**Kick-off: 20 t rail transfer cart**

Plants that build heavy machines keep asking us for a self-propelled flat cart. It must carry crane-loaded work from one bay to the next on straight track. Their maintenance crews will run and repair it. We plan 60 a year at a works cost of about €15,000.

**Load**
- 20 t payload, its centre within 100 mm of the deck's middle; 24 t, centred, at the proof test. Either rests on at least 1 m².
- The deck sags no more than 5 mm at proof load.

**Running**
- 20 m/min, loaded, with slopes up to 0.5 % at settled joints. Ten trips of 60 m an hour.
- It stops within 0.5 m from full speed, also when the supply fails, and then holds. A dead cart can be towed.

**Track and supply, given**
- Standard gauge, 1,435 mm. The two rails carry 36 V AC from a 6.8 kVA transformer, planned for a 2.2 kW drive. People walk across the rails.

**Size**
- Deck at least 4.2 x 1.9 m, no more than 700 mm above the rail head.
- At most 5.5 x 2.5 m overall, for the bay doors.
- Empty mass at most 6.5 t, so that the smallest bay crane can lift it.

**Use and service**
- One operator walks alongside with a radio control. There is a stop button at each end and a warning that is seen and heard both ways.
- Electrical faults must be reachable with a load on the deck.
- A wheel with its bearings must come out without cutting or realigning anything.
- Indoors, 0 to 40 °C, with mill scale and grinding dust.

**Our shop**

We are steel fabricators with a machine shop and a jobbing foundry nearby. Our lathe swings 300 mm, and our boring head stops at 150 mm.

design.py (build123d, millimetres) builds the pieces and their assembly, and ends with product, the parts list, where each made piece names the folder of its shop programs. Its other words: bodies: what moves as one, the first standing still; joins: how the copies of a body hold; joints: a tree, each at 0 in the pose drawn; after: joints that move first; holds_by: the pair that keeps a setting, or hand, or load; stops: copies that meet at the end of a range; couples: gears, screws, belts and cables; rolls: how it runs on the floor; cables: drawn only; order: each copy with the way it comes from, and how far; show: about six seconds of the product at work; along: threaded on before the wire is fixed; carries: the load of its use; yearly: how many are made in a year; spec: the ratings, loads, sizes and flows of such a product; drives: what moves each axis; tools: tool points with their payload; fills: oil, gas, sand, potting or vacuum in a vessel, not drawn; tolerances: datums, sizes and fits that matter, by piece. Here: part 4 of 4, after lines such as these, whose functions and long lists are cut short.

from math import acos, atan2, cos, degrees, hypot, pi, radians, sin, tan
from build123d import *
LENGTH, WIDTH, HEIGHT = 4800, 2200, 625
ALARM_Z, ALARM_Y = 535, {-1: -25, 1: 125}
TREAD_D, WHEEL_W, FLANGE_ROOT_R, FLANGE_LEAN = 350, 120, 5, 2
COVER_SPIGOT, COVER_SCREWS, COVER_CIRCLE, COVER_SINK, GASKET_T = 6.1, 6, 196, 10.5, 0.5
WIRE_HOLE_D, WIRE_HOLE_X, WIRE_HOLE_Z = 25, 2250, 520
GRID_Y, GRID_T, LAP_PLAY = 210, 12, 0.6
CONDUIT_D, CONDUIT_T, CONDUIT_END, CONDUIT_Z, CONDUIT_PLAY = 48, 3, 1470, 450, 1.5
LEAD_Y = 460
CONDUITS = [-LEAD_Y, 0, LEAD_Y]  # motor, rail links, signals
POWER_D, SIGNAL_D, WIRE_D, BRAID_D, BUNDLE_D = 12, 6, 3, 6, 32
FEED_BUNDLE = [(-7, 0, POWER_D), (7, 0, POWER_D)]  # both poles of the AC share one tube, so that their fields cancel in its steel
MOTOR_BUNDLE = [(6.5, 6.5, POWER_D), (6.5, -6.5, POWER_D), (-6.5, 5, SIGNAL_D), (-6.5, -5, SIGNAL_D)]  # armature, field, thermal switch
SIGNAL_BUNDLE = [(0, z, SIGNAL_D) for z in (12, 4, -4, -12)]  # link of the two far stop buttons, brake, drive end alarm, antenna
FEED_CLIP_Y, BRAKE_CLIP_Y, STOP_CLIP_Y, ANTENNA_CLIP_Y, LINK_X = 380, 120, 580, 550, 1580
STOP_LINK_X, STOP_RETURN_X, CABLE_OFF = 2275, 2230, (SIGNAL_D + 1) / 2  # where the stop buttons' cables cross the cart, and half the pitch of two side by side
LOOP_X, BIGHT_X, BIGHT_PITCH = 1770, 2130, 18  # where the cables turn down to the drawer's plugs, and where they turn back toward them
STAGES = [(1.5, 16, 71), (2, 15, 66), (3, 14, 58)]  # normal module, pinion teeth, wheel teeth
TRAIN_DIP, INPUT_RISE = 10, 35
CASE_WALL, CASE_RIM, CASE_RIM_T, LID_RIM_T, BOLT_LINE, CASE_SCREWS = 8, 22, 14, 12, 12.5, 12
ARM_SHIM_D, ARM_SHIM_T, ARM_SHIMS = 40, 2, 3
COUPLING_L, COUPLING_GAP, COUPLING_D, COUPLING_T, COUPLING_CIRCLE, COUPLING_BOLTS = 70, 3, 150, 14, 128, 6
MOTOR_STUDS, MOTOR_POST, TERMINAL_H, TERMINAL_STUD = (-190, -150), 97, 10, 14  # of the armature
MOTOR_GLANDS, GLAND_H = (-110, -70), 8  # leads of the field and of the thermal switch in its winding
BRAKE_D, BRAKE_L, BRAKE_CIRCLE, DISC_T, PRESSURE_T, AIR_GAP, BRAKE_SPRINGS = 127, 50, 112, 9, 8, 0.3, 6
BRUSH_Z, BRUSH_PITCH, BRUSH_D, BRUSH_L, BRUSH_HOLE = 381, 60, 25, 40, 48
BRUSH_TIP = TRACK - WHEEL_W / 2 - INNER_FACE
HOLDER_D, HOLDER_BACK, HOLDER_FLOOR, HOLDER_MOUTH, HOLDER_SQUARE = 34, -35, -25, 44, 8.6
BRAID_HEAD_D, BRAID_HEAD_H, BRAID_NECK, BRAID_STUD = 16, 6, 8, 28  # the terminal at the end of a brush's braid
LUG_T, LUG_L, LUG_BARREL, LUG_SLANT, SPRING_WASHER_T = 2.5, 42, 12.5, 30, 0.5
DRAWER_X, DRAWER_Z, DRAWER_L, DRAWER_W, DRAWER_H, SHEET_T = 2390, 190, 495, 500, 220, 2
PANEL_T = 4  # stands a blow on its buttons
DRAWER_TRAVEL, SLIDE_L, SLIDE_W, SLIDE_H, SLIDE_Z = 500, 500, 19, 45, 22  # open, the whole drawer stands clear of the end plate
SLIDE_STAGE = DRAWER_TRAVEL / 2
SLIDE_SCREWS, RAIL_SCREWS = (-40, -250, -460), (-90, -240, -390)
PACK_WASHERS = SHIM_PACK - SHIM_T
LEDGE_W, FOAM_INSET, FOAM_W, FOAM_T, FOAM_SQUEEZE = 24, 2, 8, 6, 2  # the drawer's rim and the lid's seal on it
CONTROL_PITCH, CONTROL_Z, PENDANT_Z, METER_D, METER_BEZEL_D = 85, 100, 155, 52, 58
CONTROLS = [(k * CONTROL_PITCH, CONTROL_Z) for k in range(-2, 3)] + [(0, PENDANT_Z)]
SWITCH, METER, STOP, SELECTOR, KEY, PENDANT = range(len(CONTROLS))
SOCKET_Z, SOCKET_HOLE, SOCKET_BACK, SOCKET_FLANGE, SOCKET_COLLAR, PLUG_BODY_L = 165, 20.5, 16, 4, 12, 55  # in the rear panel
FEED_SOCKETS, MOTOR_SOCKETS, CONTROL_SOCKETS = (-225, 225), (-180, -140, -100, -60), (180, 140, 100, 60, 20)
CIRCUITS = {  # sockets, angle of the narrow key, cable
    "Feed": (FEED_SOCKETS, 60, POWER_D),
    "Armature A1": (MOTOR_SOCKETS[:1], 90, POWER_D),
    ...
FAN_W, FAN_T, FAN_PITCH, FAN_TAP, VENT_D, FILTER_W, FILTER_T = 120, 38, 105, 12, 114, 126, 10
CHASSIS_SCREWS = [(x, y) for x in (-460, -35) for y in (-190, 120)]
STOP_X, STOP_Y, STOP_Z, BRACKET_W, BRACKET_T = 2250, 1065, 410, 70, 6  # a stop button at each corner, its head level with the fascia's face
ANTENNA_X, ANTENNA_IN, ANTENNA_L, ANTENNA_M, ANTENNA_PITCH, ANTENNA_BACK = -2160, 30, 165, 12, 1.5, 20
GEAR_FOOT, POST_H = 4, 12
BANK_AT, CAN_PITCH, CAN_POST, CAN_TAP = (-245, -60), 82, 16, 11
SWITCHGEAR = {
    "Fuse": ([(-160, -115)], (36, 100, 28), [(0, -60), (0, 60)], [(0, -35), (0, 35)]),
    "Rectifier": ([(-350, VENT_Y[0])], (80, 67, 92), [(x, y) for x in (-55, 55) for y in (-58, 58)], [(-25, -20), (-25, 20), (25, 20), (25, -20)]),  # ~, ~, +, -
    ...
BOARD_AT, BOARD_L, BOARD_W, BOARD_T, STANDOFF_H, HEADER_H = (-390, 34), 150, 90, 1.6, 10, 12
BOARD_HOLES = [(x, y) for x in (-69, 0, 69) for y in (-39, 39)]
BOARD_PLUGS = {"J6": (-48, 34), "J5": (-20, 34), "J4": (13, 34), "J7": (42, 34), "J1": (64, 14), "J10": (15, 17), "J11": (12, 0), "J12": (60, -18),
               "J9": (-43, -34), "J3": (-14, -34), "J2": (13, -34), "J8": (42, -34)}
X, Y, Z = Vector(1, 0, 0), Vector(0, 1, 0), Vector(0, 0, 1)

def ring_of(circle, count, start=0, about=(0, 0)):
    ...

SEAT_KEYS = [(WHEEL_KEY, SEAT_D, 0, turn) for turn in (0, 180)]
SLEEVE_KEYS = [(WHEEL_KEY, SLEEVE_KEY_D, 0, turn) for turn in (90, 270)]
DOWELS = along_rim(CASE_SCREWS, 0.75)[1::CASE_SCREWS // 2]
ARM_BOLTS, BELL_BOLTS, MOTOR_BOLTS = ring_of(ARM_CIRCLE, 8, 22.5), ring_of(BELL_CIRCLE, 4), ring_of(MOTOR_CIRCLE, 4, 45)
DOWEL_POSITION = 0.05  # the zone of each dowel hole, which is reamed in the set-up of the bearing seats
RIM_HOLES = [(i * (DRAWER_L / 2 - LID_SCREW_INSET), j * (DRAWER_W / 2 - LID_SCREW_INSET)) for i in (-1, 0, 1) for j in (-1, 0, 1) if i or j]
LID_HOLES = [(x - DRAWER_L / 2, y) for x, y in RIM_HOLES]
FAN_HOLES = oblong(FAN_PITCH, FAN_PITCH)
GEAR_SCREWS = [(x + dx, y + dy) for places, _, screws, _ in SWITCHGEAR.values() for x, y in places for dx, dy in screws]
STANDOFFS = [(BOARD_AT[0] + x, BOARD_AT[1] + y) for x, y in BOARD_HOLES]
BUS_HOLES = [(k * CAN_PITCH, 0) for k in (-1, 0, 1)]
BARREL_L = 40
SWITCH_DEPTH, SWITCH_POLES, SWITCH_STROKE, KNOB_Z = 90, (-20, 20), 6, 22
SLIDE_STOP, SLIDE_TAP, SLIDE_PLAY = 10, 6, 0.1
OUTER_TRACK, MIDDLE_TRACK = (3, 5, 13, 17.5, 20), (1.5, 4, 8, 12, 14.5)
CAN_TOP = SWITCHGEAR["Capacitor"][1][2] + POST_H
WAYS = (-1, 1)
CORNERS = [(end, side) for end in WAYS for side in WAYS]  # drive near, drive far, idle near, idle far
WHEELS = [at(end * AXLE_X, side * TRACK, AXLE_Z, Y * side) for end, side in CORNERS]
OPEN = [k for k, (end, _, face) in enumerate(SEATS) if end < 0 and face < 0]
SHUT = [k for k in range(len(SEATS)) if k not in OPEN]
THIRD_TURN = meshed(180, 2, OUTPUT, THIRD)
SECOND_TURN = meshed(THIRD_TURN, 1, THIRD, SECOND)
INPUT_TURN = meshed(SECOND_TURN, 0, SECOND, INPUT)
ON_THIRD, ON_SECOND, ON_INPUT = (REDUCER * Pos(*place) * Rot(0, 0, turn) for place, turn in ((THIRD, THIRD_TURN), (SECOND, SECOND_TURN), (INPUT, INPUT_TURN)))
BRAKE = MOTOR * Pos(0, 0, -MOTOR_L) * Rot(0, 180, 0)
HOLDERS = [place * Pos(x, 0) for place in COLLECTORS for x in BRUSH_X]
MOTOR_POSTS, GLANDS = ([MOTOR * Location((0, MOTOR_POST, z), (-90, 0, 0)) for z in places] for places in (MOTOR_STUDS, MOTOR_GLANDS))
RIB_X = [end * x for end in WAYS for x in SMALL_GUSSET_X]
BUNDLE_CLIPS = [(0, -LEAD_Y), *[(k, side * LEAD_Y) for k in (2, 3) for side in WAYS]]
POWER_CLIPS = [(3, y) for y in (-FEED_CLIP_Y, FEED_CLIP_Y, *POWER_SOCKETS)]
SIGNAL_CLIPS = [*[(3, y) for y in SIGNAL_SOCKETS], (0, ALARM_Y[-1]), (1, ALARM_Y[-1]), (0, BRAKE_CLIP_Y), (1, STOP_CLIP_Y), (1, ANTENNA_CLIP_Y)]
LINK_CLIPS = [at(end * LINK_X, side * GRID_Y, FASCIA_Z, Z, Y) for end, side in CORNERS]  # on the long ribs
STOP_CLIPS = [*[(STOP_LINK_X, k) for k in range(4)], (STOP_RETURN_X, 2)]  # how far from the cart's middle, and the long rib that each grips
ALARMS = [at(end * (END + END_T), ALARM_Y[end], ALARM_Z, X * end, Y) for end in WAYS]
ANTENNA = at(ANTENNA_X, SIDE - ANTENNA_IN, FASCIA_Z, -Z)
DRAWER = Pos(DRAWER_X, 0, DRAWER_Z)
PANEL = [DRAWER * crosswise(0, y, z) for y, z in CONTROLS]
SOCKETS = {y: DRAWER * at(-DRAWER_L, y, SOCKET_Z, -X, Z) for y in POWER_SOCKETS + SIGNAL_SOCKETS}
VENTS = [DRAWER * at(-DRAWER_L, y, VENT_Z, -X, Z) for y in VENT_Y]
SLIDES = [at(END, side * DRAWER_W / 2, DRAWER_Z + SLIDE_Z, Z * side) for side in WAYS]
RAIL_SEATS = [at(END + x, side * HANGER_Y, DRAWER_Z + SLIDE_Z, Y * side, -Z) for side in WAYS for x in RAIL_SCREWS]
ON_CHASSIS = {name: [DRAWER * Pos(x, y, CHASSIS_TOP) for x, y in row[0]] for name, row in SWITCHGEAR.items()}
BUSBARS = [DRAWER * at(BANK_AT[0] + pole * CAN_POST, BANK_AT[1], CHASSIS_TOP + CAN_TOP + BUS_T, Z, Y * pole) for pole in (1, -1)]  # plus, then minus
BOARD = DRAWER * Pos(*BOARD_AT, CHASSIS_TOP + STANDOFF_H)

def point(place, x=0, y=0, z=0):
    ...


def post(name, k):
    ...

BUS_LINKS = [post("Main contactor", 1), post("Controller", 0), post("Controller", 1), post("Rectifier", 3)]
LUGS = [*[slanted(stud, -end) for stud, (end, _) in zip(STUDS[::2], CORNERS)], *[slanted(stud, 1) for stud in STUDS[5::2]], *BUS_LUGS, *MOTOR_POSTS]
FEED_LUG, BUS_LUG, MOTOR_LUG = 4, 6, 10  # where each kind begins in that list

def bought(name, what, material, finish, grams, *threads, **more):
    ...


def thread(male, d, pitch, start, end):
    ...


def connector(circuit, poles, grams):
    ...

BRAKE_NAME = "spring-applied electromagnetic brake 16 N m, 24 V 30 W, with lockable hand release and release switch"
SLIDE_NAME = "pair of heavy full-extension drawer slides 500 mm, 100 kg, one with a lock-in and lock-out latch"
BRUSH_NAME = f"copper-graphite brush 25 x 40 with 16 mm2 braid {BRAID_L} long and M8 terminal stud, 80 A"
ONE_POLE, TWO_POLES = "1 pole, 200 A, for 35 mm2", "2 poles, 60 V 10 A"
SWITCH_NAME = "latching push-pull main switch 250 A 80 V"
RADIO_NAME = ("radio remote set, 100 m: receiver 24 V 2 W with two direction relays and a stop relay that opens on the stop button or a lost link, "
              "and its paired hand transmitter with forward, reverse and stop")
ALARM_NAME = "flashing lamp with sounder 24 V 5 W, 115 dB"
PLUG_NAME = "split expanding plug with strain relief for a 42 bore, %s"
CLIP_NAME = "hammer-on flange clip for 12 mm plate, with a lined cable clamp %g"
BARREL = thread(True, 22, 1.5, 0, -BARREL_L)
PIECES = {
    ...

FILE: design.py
    **bought("Brake plate", BRAKE_NAME, "steel C45", "steel", 670),
    **bought("Brake disc", BRAKE_NAME, "bakelite", "#3a302a plastic", 130),
    **bought("Brake hub", BRAKE_NAME, "steel C45", "blackened steel", 90),
    **bought("Brake switch", BRAKE_NAME, "PA6", "black plastic", 8),
    **bought("Release lever", BRAKE_NAME, "mild steel S235", "blackened steel", 195),
    **bought("Release rod", BRAKE_NAME, "steel C45", "zinc steel", 10),
    **bought("Release spring", BRAKE_NAME, "spring steel", "steel", 0.4),
    **bought("Release screw", BRAKE_NAME, "mild steel S235", "blackened steel", 12),
    **bought("Brush", BRUSH_NAME, "copper", "#4a3a34 plastic", 95),
    **bought("Brush terminal", BRUSH_NAME, "brass C360", "brass", 25, thread(True, 8, 1.25, -BRAID_NECK, -BRAID_STUD)),
    **bought("Cable lug", "crimp cable lug DIN 46235 35 mm2 M8", "copper", "tin", 25),
    **bought("Feed conduit plug", PLUG_NAME % "two cables", "rubber EPDM", "black rubber", 47),
    **bought("Motor conduit plug", PLUG_NAME % "four cables", "rubber EPDM", "black rubber", 45),
    **bought("Signal conduit plug", PLUG_NAME % "four thin cables", "rubber EPDM", "black rubber", 50),
    **bought("Bundle clip", CLIP_NAME % BUNDLE_D, "spring steel", "blackened steel", 22, flexible=True),
    **bought("Power clip", CLIP_NAME % POWER_D, "spring steel", "blackened steel", 16, flexible=True),
    **bought("Signal clip", CLIP_NAME % SIGNAL_D, "spring steel", "blackened steel", 15, flexible=True),
    **bought("Lid seal", "self-adhesive closed-cell EPDM foam seal %g x %g" % (FOAM_W, FOAM_T), "foam", "black rubber", 16),
    **bought("Grommet", "rubber grommet for a 25 hole", "rubber NBR", "black rubber", 7),
    **bought("Alarm base", ALARM_NAME, "ABS", "black plastic", 130, thread(True, 22, 1.5, 0, -24)),
    **bought("Alarm lens", ALARM_NAME, "PC", "#d3141e plastic", 60),
    **bought("Slide outer", SLIDE_NAME, "steel DC01", "zinc steel", 1100, *[thread(False, 5, 0.8, (x, SLIDE_W, 0), (x, SLIDE_W - SLIDE_TAP, 0)) for x in RAIL_SCREWS]),
    **bought("Slide middle", SLIDE_NAME, "steel DC01", "zinc steel", 800),
    **bought("Slide inner", SLIDE_NAME, "steel DC01", "zinc steel", 650, *[thread(False, 5, 0.8, (x, 0, 0), (x, MIDDLE_TRACK[2] - SLIDE_PLAY, 0)) for x in SLIDE_SCREWS]),
    **bought("Slide lever", SLIDE_NAME, "PA6", "#3a9ad9 plastic", 15),
    **bought("Fuse", "strip fuse 160 A in a holder, 80 V", "bakelite", "black plastic", 150),
    **bought("Rectifier", "single-phase bridge rectifier 200 A 400 V on a finned heat sink, 0.2 K/W in a fan's air", "aluminium 6061-T6", "aluminium", 1600),
    **bought("Capacitor", "electrolytic capacitor 68000 uF 63 V, 77 x 130, 57 A ripple, M6 terminals, with clamp foot", "aluminium 6061-T6", "#1c2f66 plastic", 760,
             *[thread(False, 6, 1, (x, y, CAN_TOP), (x, y, CAN_TOP - CAN_TAP)) for x, y in SWITCHGEAR["Capacitor"][3]]),
    **bought("Main contactor", "DC contactor 200 A 48 V, coil 24 V 12 W", "bakelite", "black plastic", 750),
    **bought("Precharge breaker", "thermal circuit breaker 4 A 60 V, reset by hand", "PA6", "black plastic", 30),
    **bought("Precharge resistor", "aluminium-clad wirewound resistor 3.3 ohm 100 W", "aluminium 6061-T6", "brass", 115),
    **bought("Precharge relay", "changeover power relay 20 A 60 V DC, coil 24 V 2 W with diode", "PA6", "black plastic", 45),
    **bought("Bleed resistor", "aluminium-clad wirewound resistor 150 ohm 25 W", "aluminium 6061-T6", "brass", 15),
    **bought("Controller", "reversing traction controller for a separately excited motor, 18 to 63 V 275 A, with field bridge, ramps, current-limited plug braking, "
             "adjustable supply current limit, timed overload and stall trip, brake switch input, and drivers for main contactor and brake",
             "aluminium 6061-T6", "black paint", 1800),
    **bought("Fan", "axial fan 120 x 120 x 38, 24 V 5 W, 170 m3/h, tapped M4", "aluminium A380", "black paint", 390, *[thread(False, 4, 0.7, (x, y, 0), (x, y, FAN_TAP)) for x, y in FAN_HOLES]),
    **bought("Air filter", "filter guard with mat for a 120 fan", "ABS", "black plastic", 75),
    **bought("Control fuse", "blade fuse 7.5 A in a holder, 80 V", "PA6", "black plastic", 25),
    **bought("Converter", "isolated converter 18 to 75 V DC or rectified AC in, with blocking diode and 4700 uF reservoir, 24 V 5 A out", "aluminium 6061-T6", "aluminium", 380),
    **bought("Receiver", RADIO_NAME, "ABS", "#e8b400 plastic", 220),
    **bought("Standoff", "hexagon spacer M3 x 10, male and female", "brass C360", "brass", 2, thread(True, 3, 0.5, 0, -6), thread(False, 3, 0.5, STANDOFF_H, STANDOFF_H - 6)),
    **bought("Main switch", SWITCH_NAME, "bakelite", "black plastic", 510, thread(True, 22, 1.5, -PANEL_T, 9)),
    **bought("Main switch plunger", SWITCH_NAME, "stainless steel 304", "stainless steel", 37, thread(True, 8, 1.25, KNOB_Z, KNOB_Z + 10)),
    **bought("Main switch knob", "mushroom knob 56, M8", "PA6", "#d3141e plastic", 35, thread(False, 8, 1.25, 0, 12)),
    **bought("Key switch", "key switch 22 mm, 24 V 5 A", "PA6", "black plastic", 55, BARREL),
    **bought("Stop button", "twist-release emergency stop button 22 mm, 24 V 5 A, IP65", "PA6", "#d3141e plastic", 50, BARREL),
    **bought("Speed selector", "speed potentiometer with knob 22 mm, 5 kohm", "PA6", "black plastic", 40, BARREL),
    **bought("Pendant socket", "keyed round socket 22 mm with dust cap, 6 poles, 24 V 5 A", "PA6", "#123524 plastic", 45, BARREL),
    **bought("Voltmeter", "round panel voltmeter 52 mm, 5 to 60 V", "PC", "black plastic", 80, thread(True, METER_D, 1.5, 0, -BARREL_L)),
    **bought("Meter nut", "panel nut M52 x 1.5", "PA6", "black plastic", 7, thread(False, METER_D, 1.5, 0, 8)),
    **bought("Panel nut", "panel nut M22 x 1.5", "brass C360", "nickel", 12, thread(False, 22, 1.5, 0, 6)),
    **connector("Feed", ONE_POLE, 40), **connector("Armature A1", ONE_POLE, 40), **connector("Armature A2", ONE_POLE, 40),
    **connector("Field", TWO_POLES, 15), **connector("Thermal switch", TWO_POLES, 15), **connector("Corner stop", TWO_POLES, 15), **connector("Alarm", TWO_POLES, 15),
    **connector("Brake", "4 poles, 60 V 10 A", 15), **connector("Antenna", "coaxial, 50 ohm", 15),
    **bought("Antenna", "quarter-wave whip antenna 433 MHz, stud M12 x 1.5 with coaxial socket", "stainless steel 304", "black plastic", 45,
             thread(True, ANTENNA_M, ANTENNA_PITCH, 0, -ANTENNA_BACK)),
    **bought("Socket nut", "lock nut M20 x 1.5", "PA6", "black plastic", 3, thread(False, 20, 1.5, 0, 6)),
}


# ---------------------------------------------------------------- joins and order of assembly

def one(name, k=0):
    return f"{name}-{k + 1}"


def some(name, ks):
    return [one(name, k) for k in (range(ks) if isinstance(ks, int) else ks)]


def row(name, k, count):
    """The k-th run of count copies."""
    return some(name, range(k * count, (k + 1) * count))


def pairs(how, first, second):
    return [[a, b, how] for a in ([first] if isinstance(first, str) else first) for b in ([second] if isinstance(second, str) else second)]


def put(names, way=None, travel=150, *further):
    step = {"put": [names] if isinstance(names, str) else names}
    if further:
        return {**step, "path": [[round(v, 2) for v in move] for move in (way * travel, *further)]}
    return step if way is None else {**step, "from": [round(v, 4) for v in way], "travel": travel}


def group(name, *steps):
    return {"group": name, "steps": list(steps)}


def placed(steps):
    return [copy for step in steps for copy in (placed(step["steps"]) if "group" in step else step["put"]) if not copy.startswith("@")]


def girder_welds(s):  # MAG fillet welds
    top, bottom, outer, inner = (one(name, s) for name in ("Top flange", "Bottom flange", "Outer web", "Inner web"))
    welds = pairs("weld", [top, bottom], [outer, inner]) + pairs("weld", row("Diaphragm", s, 7), [top, outer])
    welds += pairs("weld", row("Outrigger", s, 5), [top, outer, one("Fascia", s)]) + pairs("weld", "Deck-1", [top, one("Fascia", s)])
    for k in (s, s + 2):
        corner, end_plate_copy = one("Corner plate", k), ("Drive end plate-1", "Control end plate-1")[k // 2]
        welds += pairs("weld", one("End diaphragm", k), [top, outer])
        welds += pairs("weld", corner, [outer, inner, bottom, *row("Top pad", k, 2), *row("Side pad", k, 2), *row("Leg gusset", k, 2), *row("Small gusset", k, 2)])
        welds += pairs("weld", bottom, [*row("Leg gusset", k, 2), one("Large gusset", k)]) + pairs("weld", one("Web rib", k), [outer, corner])
        welds += pairs("weld", [one("Large gusset", k), *row("Small gusset", k, 2)], [outer, top, one("Fascia", s)])
        welds += pairs("weld", end_plate_copy, [top, outer, inner, corner, one("Fascia", s), one("Long rib", k)])
    return welds + pairs("weld", inner, some("Cross web", 14) + some("Cross rib", 4))


def girder_steps(s):
    out, ks = Y * WAYS[s], (s, s + 2)
    ends = [(k, X * CORNERS[k][0]) for k in ks]
    return group(("near girder", "far girder")[s],
                 put(one("Top flange", s)), put(row("Diaphragm", s, 7) + some("End diaphragm", ks), -Z),
                 put(one("Outer web", s), out), put(one("Inner web", s), -out), put(one("Bottom flange", s), -Z),
                 *[put(one("Corner plate", k), end, 800) for k, end in ends],
                 *[put(row("Top pad", k, 2), -Z) for k in ks], *[put(row("Side pad", k, 2), end) for k, end in ends],
                 *[put(row("Leg gusset", k, 2), -Z) for k in ks], put(some("Web rib", ks), out),
                 put(some("Large gusset", ks) + row("Small gusset", ks[0], 2) + row("Small gusset", ks[1], 2) + row("Outrigger", s, 5), out))


FRAME_WELDS = [
    *girder_welds(0), *girder_welds(1),
    *[weld for k in range(7) for weld in pairs("weld", row("Cross flange", k, 2), row("Cross web", k, 2))],
    *[weld for k in range(6) for weld in pairs("weld", row("Deck rib", k, 2), some("Cross web", (2 * k + 1, 2 * k + 2)))],
    *[weld for e in range(2) for weld in pairs("weld", row("Long rib", e, 2), [*row("Cross rib", e, 2), one("Cross web", 13 * e)])],
    *pairs("weld", "Deck-1", ["Drive end plate-1", "Control end plate-1", *some("Cross flange", range(0, 14, 2)), *some("Deck rib", 12),
                              *some("Long rib", 4), *some("Cross rib", 4), *some("Hanger plate", 4)]),
    *[[one("Hanger plate", k), one("Hanger post", k), "weld"] for k in range(4)],
    *pairs("weld", some("Conduit", len(CONDUITS)), some("Cross web", (0, 13))), *pairs("weld", some("Torque ear", 2), "Cross web-1"),
    *[weld for s in range(2) for weld in pairs("weld", one("Hanger rail", s), row("Hanger post", s, 2))],
    *[[one("Stop bracket", k), one("Fascia", k % 2), "weld"] for k in range(4)],
    ["Tow eye-1", "Drive end plate-1", "weld"], ["Tow eye-2", "Control end plate-1", "weld"],
]
FRAME_STEPS = [
    girder_steps(0), put("@near girder"),
    *[step for k in range(7) for step in (
        group(f"cross beam {k + 1}", put(one("Cross flange", 2 * k)), put(row("Cross web", k, 2), -Z), put(one("Cross flange", 2 * k + 1), -Z)),
        put(f"@cross beam {k + 1}", Y))],
    put(some("Deck rib", range(0, 12, 2)), Y, 900), put(some("Deck rib", range(1, 12, 2)), Y, 500),
    girder_steps(1), put("@far girder", Y),
    put(some("Conduit", len(CONDUITS)), X, 3100), put(some("Torque ear", 2), -X),
    *[step for e in range(2) for step in (
        group(f"end grid {e + 1}", put(row("Cross rib", e, 2)), put(row("Long rib", e, 2), Z)), put(f"@end grid {e + 1}", X * WAYS[e], 950))],
    put("Fascia-1", -Y), put("Fascia-2", Y), put(some("Stop bracket", 4), -Z), put("Drive end plate-1", -X), put("Control end plate-1", X),
    put("Tow eye-1", -X), put("Tow eye-2", X), put("Deck-1", Z),
    put(some("Hanger plate", 4), -Z, 600), put(some("Hanger post", 4), -Z, 450), put(some("Hanger rail", 2), -Z),
]

WHEEL_SHAFTS = ["Drive shaft-1", "Stub shaft-1", "Idle shaft-1", "Idle shaft-2"]


def wheel_copies(k):
    return [WHEEL_SHAFTS[k], one("Wheel", k), one("Insulating sleeve", k), *row("Wheel key", k, 4),
            *(copy for name in ("Insulating washer", "Wheel spacer", "Roller bearing inner", "Circlip") for copy in row(name, k, 2))]


def wheel_presses(k):
    presses = pairs("press", one("Insulating sleeve", k), [WHEEL_SHAFTS[k], one("Wheel", k)])
    presses += pairs("press", row("Wheel spacer", k, 2) + row("Roller bearing inner", k, 2), WHEEL_SHAFTS[k])
    return presses + [[one("Bearing box", b), one("Box seal", b), "press"] for b in (2 * k, 2 * k + 1)]


def wheelset_steps(k):
    out = Y * CORNERS[k][1]
    keys = [put(copy, X.rotate(Axis((0, 0, 0), out), key[3]), 30) for copy, key in zip(row("Wheel key", k, 4), SEAT_KEYS + SLEEVE_KEYS)]
    steps = [put(WHEEL_SHAFTS[k]), *keys[:2], group(f"wheel {k + 1}", put(one("Insulating sleeve", k)), *keys[2:], put(one("Wheel", k), out)),
             put(f"@wheel {k + 1}", out, 220)]
    for b, way in ((2 * k, out), (2 * k + 1, -out)):
        far = 460 if b in OPEN else 120
        steps += [put(one("Insulating washer", b), way, far), put(one("Wheel spacer", b), way, far),
                  group(f"box {b + 1}", put(one("Bearing box", b)), put(one("Box seal", b), way, 90), put(one("Grease nipple", b), (Z - X * CORNERS[k][0]).normalized(), 30)),
                  put(f"@box {b + 1}", way, far), put([one("Roller bearing inner", b), one("Roller bearing outer", b)], way, far),
                  put(one("Circlip", b), way, far), put(one("Cover gasket", b), way, far)]
        if b in OPEN:
            steps += [put(one("Open cover", OPEN.index(b)), way, far), put(one("Cover seal", OPEN.index(b)), way, far)]
        else:
            steps += [put(one("Bearing cover", SHUT.index(b)), way, 40)]
        steps += [put(row("Cover screw", b, COVER_SCREWS), way, 40)]
    return steps


COUPLING_HALVES = [["Coupling hub-1", "Coupling sleeve-1"], ["Rigid hub-1"], ["Rigid hub-2"], ["Coupling hub-2", "Coupling sleeve-2"]]


def coupling_steps(k, way):
    return [put(one("Coupling key", k), X, 20), put(COUPLING_HALVES[k], way, 90)]


def bearing_steps(name):
    return [put([one(name + " bearing inner", k), one(name + " bearing outer", k)], way, 90) for k, way in enumerate((Y, -Y))]


def radial(turn):
    return X * cos(radians(turn)) + Z * sin(radians(turn))


REDUCER_STEPS = group(
    "reducer", put("Reducer case-1"), put(some("Dowel", 2), -Y, 30),
    group("gear train",
          group("output shaft", put("Hollow shaft-1"), put("Output key-1", -X, 20), put("Output gear-1", -Y, 170), put("Output spacer-1", -Y, 110), *bearing_steps("Output")),
          put("@output shaft"),
          group("third shaft", put("Third pinion-1"), put("Third key-1", radial(THIRD_TURN), 20), put("Second gear-1", -Y, 80), put("Third spacer-1", -Y, 40), *bearing_steps("Third")),
          put("@third shaft", radial(180 + TRAIN_DIP), 60),
          group("second shaft", put("Second pinion-1"), put("Second key-1", radial(SECOND_TURN), 20), put("First gear-1", Y, 60),
                put("Second spacer-1", Y, 40), put("Second spacer-2", -Y, 40), *bearing_steps("Second")),
          put("@second shaft", radial(180 + TRAIN_DIP), 60),
          group("input shaft", put("Input pinion-1"), *bearing_steps("Input")), put("@input shaft", radial(180 - INPUT_RISE), 60)),
    put("@gear train", -Y), put("Case gasket-1", -Y), put("Reducer lid-1", -Y), put(some("Case screw", CASE_SCREWS), -Y, 40), put([*some("Oil plug", 2), "Breather-1"], -Y, 30),
    put(["Output seal-1", "Input seal-1"], Y, 70), put("Output seal-2", -Y, 30),
    put("Motor bell-1", Y, 70), put(some("Bell screw", 4), Y), put("Input key-1", radial(INPUT_TURN), 15), put("Input hub-1", Y), put("Spider-1", Y),
    put("Torque arm-1", Y, 40), put("Rubber bush-1", Y, 60), put(some("Arm bolt", len(ARM_BOLTS)), Y, 50))
BRAKE_COPIES = ["Brake magnet-1", "Brake coil-1", "Brake plate-1", "Brake disc-1", "Brake hub-1", *some("Brake spring", BRAKE_SPRINGS),
                "Brake switch-1", "Release lever-1", *some("Release rod", 2), *some("Release spring", 2), "Release screw-1"]


def bolt_steps(k):
    end, side = CORNERS[k]
    steps = []
    for b, out in ((2 * k, Y * side), (2 * k + 1, Y * -side)):
        steps += [put(one("Box washer", 2 * b), out, 60), put(one("Box nut", 2 * b), out, 60), put(one("Top bolt", b), -Z, 110),
                  put(one("Side bolt", b), X * end, 110), put(one("Box washer", 2 * b + 1), X * -end, 40), put(one("Box nut", 2 * b + 1), X * -end, 40)]
    return steps


def flange_bolt_steps(k, way):
    steps = []
    for side in WAYS:
        ks = [k * COUPLING_BOLTS + n for n, (x, _) in enumerate(ring_of(COUPLING_CIRCLE, COUPLING_BOLTS)) if x * side > 0]
        steps += [put(some("Coupling bolt", ks), way, 60, X * (35 * side), Z * -300), put(some("Coupling nut", ks), -way, 25, X * (35 * side), Z * -300)]
    return steps


RUNNING_STEPS = [
    group("wheelset 1", *wheelset_steps(0), put("Axle key-1", X, 20), REDUCER_STEPS, put("@reducer", Y, 300), *coupling_steps(0, Y)),
    group("wheelset 2", *wheelset_steps(1), *coupling_steps(3, -Y)),
    group("wheelset 3", *wheelset_steps(2)), group("wheelset 4", *wheelset_steps(3)),
    *[step for k in range(4) for step in (put(f"@wheelset {k + 1}", -Z, 400), *bolt_steps(k))],
    *[put(row("Arm shim", k, 2), -Z, 300) for k in range(ARM_SHIMS)], put("Arm washer-1", Y, 20), put("Arm pin-1", Y, 130), put("Arm washer-2", -Y, 40), put("Arm nut-1", -Y, 40),
    group("cross shaft", put("Cross shaft-1"), *coupling_steps(1, -Y), *coupling_steps(2, Y)),
    {**put("@cross shaft", -Z, 300), "aside": {one("Coupling sleeve", k): [0, way * COUPLING_GAP, 0] for k, way in enumerate(WAYS)}},
    *flange_bolt_steps(0, Y), *flange_bolt_steps(1, -Y),
    group("motor", put(["Motor frame-1", "Motor armature-1", "Motor band-1", *some("Motor terminal", len(MOTOR_STUDS)), *some("Motor gland", len(MOTOR_GLANDS))]),
          put("Motor hub-1", -Y, 60), put(BRAKE_COPIES, Y, 60), put(some("Brake screw", 3), Y, 70),
          *[put(some(name, range(MOTOR_LUG, len(LUGS))), Z, 30) for name in ("Cable lug", "Terminal washer", "Terminal nut")]),
    put("@motor", Y), put(some("Motor bolt", (0, 2, 3)), Y, 430, Z * -300), put("Motor bolt-2", Y, 60, X * -60, Z * -400),
]


def collector_steps(k):
    inward, down = Y * -CORNERS[k][1], (X * (-200 * CORNERS[k][0]), Z * -400)
    lugs, nuts = ([k], [k, len(LUGS) + k]) if k < 2 else ([k, k + 2], [k, k + 2])
    return [group(f"collector {k + 1}", put(one("Collector block", k)), put(row("Brush holder", k, 2), -inward, 80), put(row("Brush spring", k, 2), -inward, 80),
                  *[put([one("Brush", n), one("Brush terminal", n)], -inward, 110) for n in (2 * k, 2 * k + 1)], put(one("Brush strap", k), inward, 30),
                  put(some("Cable lug", lugs), inward, 30), *[put(some(name, nuts), inward, 30) for name in ("Terminal washer", "Terminal nut")]),
            put(f"@collector {k + 1}", inward, 110, *down), *[put(row(name, k, 2), inward, 100, *down) for name in ("Collector washer", "Collector screw")]]


def busbar_steps(k):
    lugs = range(BUS_LUG + 2 * k, BUS_LUG + 2 * k + 2)
    return [group(f"busbar {k + 1}", put(one("Busbar", k)), put(row("Busbar stud", k, 2), -Z, 30), *[put(some(name, lugs), Z, 30) for name in ("Cable lug", "Terminal washer", "Terminal nut")]),
            put(f"@busbar {k + 1}", Z, 80), put(row("Busbar screw", k, len(BUS_HOLES)), Z, 80)]


SLIDE_COPIES = [["Slide outer-1", "Slide middle-1", "Slide inner-1"], ["Slide outer-2", "Slide middle-2", "Slide inner-2", "Slide lever-1"]]
SOCKET_COPIES, PLUG_COPIES = ([copy for circuit, (places, _, _) in CIRCUITS.items() for copy in some(f"{circuit} {half}", len(places))] for half in ("socket", "plug"))

DRAWER_STEPS = [
    put("Drawer body-1"), put("Front panel-1", Z, 230), put("Rear panel-1", Z, 230), put("Finger lip-1", -Z, 30),
    group("rim", put("Drawer rim-1"), put(some("Rim standoff", len(RIM_HOLES)), -Z, 20)), put("@rim", Z, 30),
    *[step for s, side in enumerate(WAYS) for step in (put(SLIDE_COPIES[s], Y * side, 40), put(row("Slide screw", s, 3), Y * -side, 30))],
    put("Chassis-1", Z, 230), put(some("Chassis screw", len(CHASSIS_SCREWS)), -Z, 30),
    put("Fan-1", X, 40, Z * 230), put(some("Air filter", 2), -X, 30), put(some("Filter screw", 2 * len(FAN_HOLES)), -X, 30), put(some("Filter nut", len(FAN_HOLES)), X, 40, Z * 230),
    put(SOCKET_COPIES, -X, 30),
    *[put([one("Socket nut", k) for k, y in enumerate(SOCKETS) if (y > 0) == (side > 0)], X, 30, Y * (-20 * side), Z * 90) for side in WAYS],
    put([copy for name in SWITCHGEAR for copy in some(name, len(ON_CHASSIS[name]))], Z, 230), put(some("Switchgear screw", len(GEAR_SCREWS)), Z, 230),
    *busbar_steps(0), *busbar_steps(1),
    put(some("Standoff", len(STANDOFFS)), Z, 230), put("Relay board-1", Z, 230), put(some("Board screw", len(BOARD_HOLES)), Z, 230),
    put(["Main switch-1", "Main switch plunger-1"], -X, 62, Z * 200), put("Panel nut-1", X, 50), put("Main switch knob-1", X, 30),
    put(["Key switch-1", "Stop button-1", "Speed selector-1", "Pendant socket-1", "Voltmeter-1"], X, 60), put([*some("Panel nut", range(1, 5)), "Meter nut-1"], -X, 45),
    group("lid", put("Drawer lid-1"), put("Lid seal-1", -Z, 40)), put("@lid", Z, 50), put(some("Lid screw", len(LID_HOLES)), Z, 20),
]
CONDUIT_PLUGS = [[one(kind + " conduit plug", e) for kind in ("Motor", "Feed", "Signal")] for e in range(2)]
CLIPS = [(one(name, n), one("Cross rib", k)) for name, clips in (("Bundle clip", BUNDLE_CLIPS), ("Power clip", POWER_CLIPS), ("Signal clip", SIGNAL_CLIPS))
         for n, (k, _) in enumerate(clips)] + [(one("Power clip", len(POWER_CLIPS) + k), one("Long rib", k)) for k in range(len(LINK_CLIPS))]
CLIPS += [(one("Signal clip", len(SIGNAL_CLIPS) + n), one("Long rib", k)) for n, (_, k) in enumerate(STOP_CLIPS)]
ELECTRIC_STEPS = [
    *[step for k in range(4) for step in collector_steps(k)],
    *[step for e, end in enumerate(WAYS) for step in (put(CONDUIT_PLUGS[e], X * end, 40), put([one("Alarm base", e), one("Alarm lens", e)], X * end, 50),
                                                      put(one("Panel nut", 9 + e), X * -end, 30))],
    put([clip for clip, _ in CLIPS], -Z, 30),
    *[put(one("Grommet", 2 * k + n), Y * (side * way), 30) for k, (_, side) in enumerate(CORNERS) for n, way in enumerate(WAYS)],
    *[step for k, (_, side) in enumerate(CORNERS) for step in (put(one("Stop button", k + 1), Y * side, 60),
                                                               put(one("Panel nut", k + 5), Y * -side, 45, Z * -60, Y * (300 * side)))],
    put("Antenna-1", -Z, 30),
    group("drawer", *DRAWER_STEPS), put("@drawer", X, 600), put(some("Slide shim", len(RAIL_SEATS)), Z, 50),
    *[put(row("Rail washer", k, 3), Y * WAYS[k % 2], 50) for k in range(2 * PACK_WASHERS)],
    put(row("Rail screw", 0, 3), -Y, 50), put(row("Rail screw", 1, 3), Y, 50), put(PLUG_COPIES, -X, 40),
]

FITS = [
    *[press for k in range(4) for press in wheel_presses(k)],
    *[[one("Cover seal", k), one("Open cover", k), "press"] for k in range(2)],
    *[[half[0], name, "press"] for half, name in zip(COUPLING_HALVES, ("Drive shaft-1", "Cross shaft-1", "Cross shaft-1", "Stub shaft-1"))],
    *[press for name, shaft_copy in (("Output", "Hollow shaft-1"), ("Third", "Third pinion-1"), ("Second", "Second pinion-1"), ("Input", "Input pinion-1"))
      for press in pairs("press", some(name + " bearing inner", 2), shaft_copy)],
    ["Output gear-1", "Hollow shaft-1", "press"], ["Second gear-1", "Third pinion-1", "press"], ["First gear-1", "Second pinion-1", "press"],
    *pairs("press", "Reducer case-1", ["Output seal-1", "Input seal-1", *some("Dowel", 2)]), ["Output seal-2", "Reducer lid-1", "press"],
    ["Rubber bush-1", "Torque arm-1", "press"], ["Input hub-1", "Input pinion-1", "press"],
    *pairs("press", ["Motor hub-1", "Brake hub-1"], "Motor armature-1"),  # warmed to 150 C and slid over their keys, which spares the motor's bearings
    *[press for k in range(4) for press in pairs("press", row("Brush holder", k, 2), one("Collector block", k))],
    *[[plug, one("Conduit", k), "press"] for plugs in CONDUIT_PLUGS for k, plug in enumerate(plugs)],
    *[[clip, rib, "clamp"] for clip, rib in CLIPS], ["Lid seal-1", "Drawer lid-1", "glue"],
    *[[one("Grommet", 2 * k + n), one(web, k % 2), "snap"] for k in range(4) for n, web in enumerate(("Inner web", "Outer web"))],
    *pairs("weld", ["Drawer body-1", "Drawer rim-1"], ["Front panel-1", "Rear panel-1"]), *pairs("weld", "Drawer body-1", ["Drawer rim-1", "Finger lip-1"]),  # TIG welds
    *pairs("press", some("Rim standoff", len(RIM_HOLES)), "Drawer rim-1"),
]


# ---------------------------------------------------------------- cables

def cable(d, colour, frame=(), drawer=(), loop=()):
    """A cable from corner to corner, bent round at each: on the frame, in a loop that rolls at half the drawer's pace, and on the drawer."""
    stops = [(body, Vector(p)) for body, points in (("frame", frame), ("far slide", loop), ("drawer", drawer)) for p in points]
    ways = [(b[1] - a[1]).normalized() for a, b in zip(stops, stops[1:])]
    through = [(*stops[0], ways[0])]
    for (body, corner), before, after in zip(stops[1:], ways, ways[1:]):
        reach = 3.8 * d * tan(radians(before.get_angle(after)) / 2)
        through += [(body, corner - before * reach, before), (body, corner + after * reach, after)] if reach > 0.5 else [(body, corner, after)]
    through.append((*stops[-1], ways[-1]))
    return {"d": d, "finish": colour + " rubber", "through": [[body, [round(v, 2) for v in p], [round(v, 4) for v in way]] for body, p, way in through]}


def plugged(d, colour, y, frame):
    """A cable of the frame. It runs rearward through its last clip, and turns down and forward into the drawer's plug at y."""
    return cable(d, colour, [*frame, (RIB_X[3] - GRID_T, y, CONDUIT_Z)], [point(SOCKETS[y], 0, 0, PLUG_BODY_L)], [(LOOP_X, y, z) for z in (CONDUIT_Z, DRAWER_Z + SOCKET_Z)])


def inside(x, y, z):
    return point(DRAWER, x, y, z)


def socket(name, x, y):
    return point(ON_CHASSIS[name][0], x, y, SWITCHGEAR[name][1][2])


def header(name, x=0):
    return point(BOARD, BOARD_PLUGS[name][0] + x, BOARD_PLUGS[name][1], BOARD_T + HEADER_H)


def over(p, z):
    return Vector(p.X, p.Y, DRAWER_Z + z)


def arch(a, b, z, *corners):
    return [a, over(a, z), *[inside(x, y, z) for x, y in corners], over(b, z), b]


def lug(k, beyond=0):
    return point(LUGS[k], LUG_L + beyond, 0, LUG_BARREL / 2 + 0.3)


def barrel(k, dy=0):
    """The way into the back of a panel device."""
    return [point(PANEL[k], dy, 0, -BARREL_L - 30), point(PANEL[k], dy, 0, -BARREL_L)]


def to_panel(start, z, k, dy=0, *corners):
    return [start, over(start, z), *[inside(x, y, z) for x, y in corners], *barrel(k, dy)]


def in_conduit(side, place, x):
    return Vector(x, side * (LEAD_Y - place[0]), CONDUIT_Z + place[1])


def to_drawer(side, bundle, k, y, start):
    """From x = start through the conduit and its clips, and across to y."""
    bight = BIGHT_X + BIGHT_PITCH * (k + 1)
    return [in_conduit(side, bundle[k], start), in_conduit(side, bundle[k], bight), (bight, y, CONDUIT_Z)]


def entry(y):
    return point(SOCKETS[y], 0, 0, -SOCKET_BACK)


def from_socket(y, end, *corners):
    return [entry(y), *[inside(x, across, SOCKET_Z) for x, across in corners], over(end, SOCKET_Z), end]


def link(s):
    """From a drive wheel's collector to the idle wheel's on the same rail: under the other cables, through a clip, and along the middle conduit."""
    side, a, b = WAYS[s], lug(s, 20), lug(s + 2, 20)
    across = [(a.Y, a.Z), (side * FEED_CLIP_Y, a.Z), (side * (GRID_Y + 80), CONDUIT_Z), (FEED_BUNDLE[s][0], CONDUIT_Z)]
    return [lug(s), a, *[(-LINK_X, y, z) for y, z in across], *[(LINK_X, y, z) for y, z in reversed(across)], b, lug(s + 2)]


def feed(s):
    """From an idle wheel's collector, under the other cables."""
    bend, y = lug(FEED_LUG + s, 20), WAYS[s] * FEED_CLIP_Y
    return [lug(FEED_LUG + s), bend, bend + X * 66, (bend.X + 66, y, bend.Z), (RIB_X[3] - 50, y, CONDUIT_Z), (BIGHT_X, y, CONDUIT_Z), (BIGHT_X, FEED_SOCKETS[s], CONDUIT_Z)]


def motor_lead(k):
    """The armature's two cables start at their lugs; the thin leads rise out of their glands."""
    tail = [lug(MOTOR_LUG + k)] if k < len(MOTOR_POSTS) else [point(GLANDS[k - len(MOTOR_POSTS)], 0, 0, z) for z in (GLAND_H, GLAND_H + 30)]
    rise = RIB_X[0] - (55, 71, 87, 103)[k]
    return [*tail, (rise - 55, tail[-1].Y, tail[-1].Z), *to_drawer(-1, MOTOR_BUNDLE, k, MOTOR_SOCKETS[k], rise)]


def signal_lead(k, y, *tail):
    """A cable from the drive end: its tail, a run through its clips at y, and across to the conduit."""
    across = RIB_X[0] + (60, 60, 90, 30)[k]
    return [*tail, (across, y, CONDUIT_Z), *to_drawer(1, SIGNAL_BUNDLE, k, CONTROL_SOCKETS[k], across + 60)]


def stop_tail(k, way):
    """From a corner's stop button through its girder. Of two cables side by side, way is 1 for the one toward the cart's end."""
    end, side = CORNERS[k]
    x, z = end * (STOP_X + way * CABLE_OFF), WIRE_HOLE_Z - CABLE_OFF
    return [(x, side * y, height) for y, height in ((STOP_Y + BRACKET_T / 2 - BARREL_L, STOP_Z), (940, STOP_Z), (940, z), (610, z))]


def stop_link(e):
    """Between the two stop buttons of an end: through clips under the long ribs, and over the alarm's lead between them."""
    across = [(WAYS[e] * STOP_LINK_X, y, CONDUIT_Z + rise) for y, rise in ((-530, 0), (-170, 0), (-110, 20), (110, 20), (170, 0), (530, 0))]
    return [*stop_tail(2 * e, 1), *across, *reversed(stop_tail(2 * e + 1, 1))]


def alarm_tail(e, y):
    start = point(ALARMS[e], 0, 0, -24)
    bend = start - X * (WAYS[e] * 60)
    return [start, bend, (bend.X, y, CONDUIT_Z)]


def minus_screw(k):
    return point(BUSBARS[1], *BUS_HOLES[k], 6)


def tap(name, k, end, *corners):
    """A wire from the side of a power post, level, and down to a terminal."""
    start = post(name, k) + Vector(7, 0, -POST_H / 2)
    z = start.Z - DRAWER_Z
    return [start, *[inside(x, y, z) for x, y in corners], over(end, z), end]


BRAKE_LEAD = point(BRAKE, 0, BRAKE_D / 2, BRAKE_L - 15)
BRAKE_TAIL = [BRAKE_LEAD, BRAKE_LEAD + Z * 60, (RIB_X[0] - 80, BRAKE_CLIP_Y, CONDUIT_Z)]
# The far stop buttons are joined through the signal conduit. The near one of the control end is joined to the drawer, over the other leads.
STOP_RUN = [*signal_lead(0, STOP_CLIP_Y, *stop_tail(1, -1), (70 - STOP_X, STOP_CLIP_Y, CONDUIT_Z))[:-1], *reversed(stop_tail(3, -1))]
STOP_RETURN = [*stop_tail(2, -1), *[(STOP_RETURN_X, y, CONDUIT_Z + rise) for y, rise in ((-530, 0), (-170, 0), (-110, 20), (CONTROL_SOCKETS[0], 20))],
               *[(x, CONTROL_SOCKETS[0], CONDUIT_Z + rise) for x, rise in ((2150, 20), (2100, 0))]]
ANTENNA_LEAD = point(ANTENNA, 0, 0, -ANTENNA_BACK)
ANTENNA_RUN = [(-WIRE_HOLE_X, y, z) for y, z in ((975, WIRE_HOLE_Z + CABLE_OFF), (ANTENNA_CLIP_Y, WIRE_HOLE_Z + CABLE_OFF), (ANTENNA_CLIP_Y, CONDUIT_Z))]
ANTENNA_TAIL = [ANTENNA_LEAD, (ANTENNA_LEAD.X, ANTENNA_LEAD.Y, ANTENNA_RUN[0][2]), *ANTENNA_RUN]
SWITCH_IN, SWITCH_OUT = (point(PANEL[SWITCH], y, 0, -PANEL_T - SWITCH_DEPTH) for y in SWITCH_POLES)
MOTOR_ENDS = [post("Controller", 2), post("Controller", 3), socket("Controller", -40, 20)]
# From the rear sockets to the board: the circuit, which of its sockets, the terminal, and the x at which the cable turns toward it
BOARD_LEADS = [("Thermal switch", 0, header("J11"), -430), ("Corner stop", 0, header("J10"), -458), ("Brake", 0, header("J5"), -458),
               ("Alarm", 0, header("J6", 5), -465), ("Alarm", 1, header("J6", -5), -452)]
FAN_LEAD = point(VENTS[0], FAN_W / 2, 40, -SHEET_T - FAN_T + 8)
RELAY_COMMON, RELAY_MAKE, RELAY_BREAK, RELAY_COIL = (socket("Precharge relay", x, y) for x, y in ((-9, 9), (9, 9), (9, -9), (-9, -9)))
RECEIVER_JACK = socket("Receiver", 0, 25)

# Supply rails:
#   36 V AC, 6.8 kVA, from the two track rails through the wheels and brushes: 130 A rms at the rated load, 175 A at most, all in 35 mm2.
#   The two 80 A brushes of one wheel bear the rated load alone, and a start for its few seconds. The frame is insulated from both rails.
#   The near side passes the main switch and the 160 A fuse; up to there a like fuse at the track's transformer guards the cables.
#   49 V DC at no load, 70 A rated and 100 A at most, from the rectifier through the main contactor to the busbars, where it stays above 32 V.
#   Each of the three 57 A capacitors carries 37 A of ripple at the rated load, and 48 A at most.
#   24 V DC, 5 A, from the converter to the relay board (J1), which has a 4 A fuse. Converter and voltmeter are fed through the 7.5 A control fuse
#   from the rectifier, ahead of the contactor, so they draw nothing from the capacitors.
# Precharge: while the stop chain is closed, the relay (J12, 24 V 0.1 A) lays breaker and resistor across the main contactor. The controller closes the
#   contactor after 7 s, when less than 4 V are left across it. Shorted busbars draw 10 A, which trips the 4 A breaker. Dropped, the relay parts the
#   busbars from the supply and lays the bleed resistor across them: they are under 12 V in 45 s.
# Motor, 36 V, 78 A rated and 160 A peak: the controller (275 A) drives its armature through two 35 mm2 cables, and its 5 A field through a cable of two cores.
#   It is set to 36 V at most, so the cart keeps to 20 m/min empty or loaded, and to 95 A from the busbars: 160 A, and with it the peak torque, last up to a third of that speed.
#   It allows 160 A for 10 s and then 78 A, and trips after 3 s of stall, or if the main contactor has welded.
#   It reverses by the field, and only after it has braked the armature to rest on a ramp within those limits.
# Main contactor, 24 V 0.5 A: J3. Brake, 24 V 1.25 A: J5. Alarms, 24 V 0.2 A each: J6. All are fed through the stop chain, and return through the controller's drivers (J9).
#   The brake's release switch comes in on J5 and goes to the controller on J9, which gives no torque unless the brake opens and shuts as it is told.
#   Without supply the brake is opened by its hand release, and the cart can be towed.
# Stop chain: the stop button of the radio (J7) or, if it is plugged in, of the pendant (J8); key switch and panel button (J2); the four corner buttons in series (J10); the motor's thermal switch (J11).
#   Opening any of them drops contactor, precharge relay and brake, and the cart starts again only after all direction keys have been let go.
# Commands: radio or pendant, never both; the directions go to the controller on J9, and its speed comes from the selector. There is no encoder.
#   A coaxial lead joins the receiver to the antenna at the far corner of the drive end.
#   The operator carries the radio set's hand transmitter, or a pendant, which is an accessory
# Fan, 24 V 0.2 A: J4, live with the main switch. About 80 m3/h through both filters carry off the drawer's 300 W with 11 K of rise.
CABLES = [
    *[cable(POWER_D, "black", link(s)) for s in range(2)],
    *[cable(BRAID_D, "brown", [point(place, 0, 0, HOLDER_FLOOR + BRAID_HEAD_H), point(place, 0, 0, BRUSH_TIP - BRUSH_L)]) for place in HOLDERS],  # the brushes' braids
    *[plugged(POWER_D, "black", FEED_SOCKETS[s], feed(s)) for s in range(2)],
    *[plugged(d, "black", MOTOR_SOCKETS[k], motor_lead(k)) for k, (_, _, d) in enumerate(MOTOR_BUNDLE)],
    *[plugged(SIGNAL_D, "grey", y, way) for y, way in zip(CONTROL_SOCKETS, (
        STOP_RETURN, signal_lead(1, BRAKE_CLIP_Y, *BRAKE_TAIL), signal_lead(2, ALARM_Y[-1], *alarm_tail(0, ALARM_Y[-1])),
        signal_lead(3, ANTENNA_CLIP_Y, *ANTENNA_TAIL), alarm_tail(1, CONTROL_SOCKETS[4])))],
    *[cable(SIGNAL_D, "grey", way) for way in (stop_link(0), STOP_RUN, stop_link(1))],
    *[cable(POWER_D, "black", drawer=way) for way in (
        [entry(FEED_SOCKETS[0]), inside(-250, FEED_SOCKETS[0], SOCKET_Z), SWITCH_IN - X * 45, SWITCH_IN], [SWITCH_OUT, over(post("Fuse", 0), CONTROL_Z), post("Fuse", 0)],
        arch(post("Fuse", 1), post("Rectifier", 0), 200), from_socket(FEED_SOCKETS[1], post("Rectifier", 1), (-450, FEED_SOCKETS[1])))],
    cable(POWER_D, "red", drawer=arch(post("Rectifier", 2), post("Main contactor", 0), SOCKET_Z)),
    *[cable(POWER_D, colour, drawer=[lug(k), (end.X, end.Y, lug(k).Z), end]) for k, colour, end in zip(range(BUS_LUG, MOTOR_LUG), ("red", "red", "blue", "blue"), BUS_LINKS)],
    *[cable(d, "black", drawer=from_socket(y, end)) for y, end, (_, _, d) in zip(MOTOR_SOCKETS, MOTOR_ENDS, MOTOR_BUNDLE)],
    *[cable(WIRE_D, "red", drawer=way) for way in (
        tap("Rectifier", 2, socket("Control fuse", -12, 0), (-295, 170)), arch(socket("Control fuse", 12, 0), socket("Converter", 0, -22), 70),
        tap("Main contactor", 0, socket("Precharge breaker", 0, 17)), arch(socket("Precharge breaker", 0, -12), socket("Precharge resistor", 0, 25), 56),
        arch(socket("Precharge resistor", 0, -25), RELAY_MAKE, 62), tap("Main contactor", 1, RELAY_COMMON, (-120, 33)),
        arch(RELAY_BREAK, socket("Bleed resistor", 0, -9), 62))],
    *[cable(WIRE_D, "blue", drawer=way) for way in (
        arch(minus_screw(0), socket("Converter", -28, -12), 184, (-262, 110)), arch(minus_screw(1), socket("Bleed resistor", 0, 9), 184))],
    *[cable(SIGNAL_D, "grey", drawer=from_socket(CIRCUITS[name][0][k], end, (x, CIRCUITS[name][0][k]))) for name, k, end, x in BOARD_LEADS],
    *[cable(SIGNAL_D, "grey", drawer=way) for way in (
        arch(socket("Converter", -28, 15), header("J1"), 80, (-275, 170), (-262, 80)),
        to_panel(socket("Converter", 25, -15), 135, METER, 0, (-110, 125), (-110, CONTROLS[METER][0])),
        to_panel(header("J2"), 100, KEY, 5, (-300, 88), (-200, 105), (-130, 150)), [*reversed(barrel(KEY, -5)), inside(-80, CONTROLS[SELECTOR][0], 72), *barrel(STOP, 5)],
        arch(header("J3"), socket("Main contactor", -18, 24), 145, (-310, 80), (-230, 80)),
        arch(header("J4"), FAN_LEAD, 190), arch(header("J9"), socket("Controller", -15, 70), 110),
        arch(header("J7"), socket("Receiver", -15, -20), 90, (-270, 85), (-190, 100)),
        to_panel(header("J8"), 130, PENDANT, 0, (-300, 78), (-200, 78), (-185, -10)),
        [header("J12"), over(header("J12"), 62), inside(-300, 72, 62), inside(-191, 72, 62), inside(-191, -45, 78), over(RELAY_COIL, 78), RELAY_COIL],
        to_panel(socket("Controller", 50, 72), 118, SELECTOR, 0, (-300, 72), (-200, 72), (-190, 110), (-115, 110)),
        [RECEIVER_JACK, over(RECEIVER_JACK, 205), inside(-400, 205, 205), inside(-425, CONTROL_SOCKETS[3], 205), inside(-450, CONTROL_SOCKETS[3], SOCKET_Z), entry(CONTROL_SOCKETS[3])])],
]


# ---------------------------------------------------------------- the product

def hinge(name, place):
    return {"name": name, "type": "hinge", "on": "frame", "moves": name, "at": list(place.position), "axis": [0, 1, 0]}


def stage(follower, driver, k, pinion, wheel):
    return {"follows": follower, "drive": driver, "ratio": -STAGES[k][2] / STAGES[k][1], "between": [pinion, wheel]}


SLIDE_JOINTS = ["near slide", "far slide"]
PLUNGER_COPIES = ["Main switch plunger-1", "Main switch knob-1"]
PAYLOAD, TRAVEL_SPEED = 20000, 20  # kg, m/min

product = {
    "name": "Electric rail transfer cart, 20 t",
    "yearly": 60,
    "pieces": PIECES,
    "bodies": {
        "frame": ["Deck-1"],
        "drive axle": [*wheel_copies(0), *wheel_copies(1), "Cross shaft-1", "Axle key-1", *some("Coupling key", 4), *[copy for half in COUPLING_HALVES for copy in half],
                       *some("Coupling bolt", 2 * COUPLING_BOLTS), *some("Coupling nut", 2 * COUPLING_BOLTS),
                       "Hollow shaft-1", "Output gear-1", "Output key-1", "Output spacer-1", *some("Output bearing inner", 2)],
        "near idle wheel": wheel_copies(2),
        "far idle wheel": wheel_copies(3),
        "third shaft": ["Third pinion-1", "Second gear-1", "Third key-1", "Third spacer-1", *some("Third bearing inner", 2)],
        "second shaft": ["Second pinion-1", "First gear-1", "Second key-1", *some("Second spacer", 2), *some("Second bearing inner", 2)],
        "motor rotor": ["Input pinion-1", "Input key-1", *some("Input bearing inner", 2), "Input hub-1", "Spider-1", "Motor hub-1", "Motor armature-1", "Brake hub-1", "Brake disc-1"],
        "near slide": ["Slide middle-1"],
        "far slide": ["Slide middle-2"],
        "drawer": [copy for copy in placed(DRAWER_STEPS) if copy not in some("Slide outer", 2) + some("Slide middle", 2) + PLUNGER_COPIES] + PLUG_COPIES,
        "main switch": PLUNGER_COPIES,
    },
    "joins": FRAME_WELDS + FITS,
    "joints": [
        hinge("drive axle", WHEELS[0]), hinge("near idle wheel", WHEELS[2]), hinge("far idle wheel", WHEELS[3]),
        hinge("third shaft", ON_THIRD), hinge("second shaft", ON_SECOND), hinge("motor rotor", ON_INPUT),
        # The slides' middle members run out first, then the drawer on them. The latch inside the far slide holds it, shut and open
        {"name": "far slide", "type": "slide", "on": "frame", "moves": "far slide", "at": list(SLIDES[1].position), "axis": [1, 0, 0], "range": [0, SLIDE_STAGE],
         "holds_by": ["Slide middle-2", "Slide outer-2"]},
        {"name": "near slide", "type": "slide", "on": "frame", "moves": "near slide", "at": list(SLIDES[0].position), "axis": [1, 0, 0], "range": [0, SLIDE_STAGE],
         "after": {"far slide": SLIDE_STAGE}},
        {"name": "drawer", "type": "slide", "on": "far slide", "moves": "drawer", "at": list(SLIDES[1].position), "axis": [1, 0, 0], "range": [0, SLIDE_STAGE],
         "after": dict.fromkeys(SLIDE_JOINTS, SLIDE_STAGE), "holds_by": ["Slide inner-2", "Slide middle-2"]},
        {"name": "main switch", "type": "slide", "on": "drawer", "moves": "main switch", "at": list(PANEL[SWITCH].position), "axis": [1, 0, 0], "range": [-SWITCH_STROKE, 0],
         "holds_by": ["Main switch plunger-1", "Main switch-1"]},  # by the detent inside the switch
    ],
    "stops": [{"joint": joint, "at": end, "between": [one("Slide middle", s), one("Slide outer", s)]} for s, joint in enumerate(SLIDE_JOINTS) for end in (0, SLIDE_STAGE)]
    + [{"joint": "drawer", "at": end, "between": ["Slide inner-2", "Slide middle-2"]} for end in (0, SLIDE_STAGE)]
    + [{"joint": "main switch", "at": end, "between": ["Main switch plunger-1", "Main switch-1"]} for end in (-SWITCH_STROKE, 0)],
    "couples": [stage("third shaft", "drive axle", 2, "Third pinion-1", "Output gear-1"), stage("second shaft", "third shaft", 1, "Second pinion-1", "Second gear-1"),
                stage("motor rotor", "second shaft", 0, "Input pinion-1", "First gear-1")],
    # 14 N m at 1500 rpm through 80.9 to 1, less 14 % for gears, bearings and seals; the controller limits the start to twice that.
    "drives": [{"joint": "drive axle", "by": ["Motor frame-1", "Motor armature-1"], "rated": 980, "peak": 2000,
                "speed": round(degrees(TRAVEL_SPEED * 1000 / 60 / (TREAD_D / 2))), "brake": True}],
    "rolls": {"along": [1, 0, 0], "wheels": [["drive axle", "Wheel-1", "Wheel-2"], ["near idle wheel", "Wheel-3"], ["far idle wheel", "Wheel-4"]], "driven_by": "drive axle"},
    "tools": [{"on": "Deck-1", "at": [0, 0, HEIGHT], "payload_kg": PAYLOAD}],
    "carries": [{"on": ["Deck-1"], "newtons": round(PAYLOAD * 9.81)}],  # the load lies between the axles, spread over 1 m2 or more
    "fills": [{"in": "Reducer case-1", "of": "mineral oil", "litres": 1.8}],  # gear oil CLP 220, up to the level plug
    "tolerances": {piece: {"features": [{"at": [x, y, z], "position": DOWEL_POSITION} for x, y in DOWELS]}
                   for piece, z in (("Reducer case", -CASE_RIM_T / 2), ("Reducer lid", LID_RIM_T / 2))},
    "cables": CABLES,
    "order": FRAME_STEPS + RUNNING_STEPS + ELECTRIC_STEPS,
    "show": [{"light": True, "seconds": 0.4}, {"move": {"drive axle": -240}, "seconds": 2.3}, {"move": {"drive axle": 0}, "seconds": 2.3},
             {"light": False, "seconds": 0.2}, {"move": {"main switch": -SWITCH_STROKE}, "seconds": 0.2},
             {"move": dict.fromkeys(SLIDE_JOINTS, SLIDE_STAGE), "seconds": 0.4}, {"move": {"drawer": SLIDE_STAGE}, "seconds": 0.4},
             {"move": {"drawer": 0}, "seconds": 0.4}, {"move": dict.fromkeys(SLIDE_JOINTS, 0), "seconds": 0.4}],
    "spec": {"size": [None, WIDTH, HEIGHT], "grams": 5900000, "volts": 36, "watts": 2200,
             "loads": [{"joint": "drive axle", "newton_metres": 980}]},
}
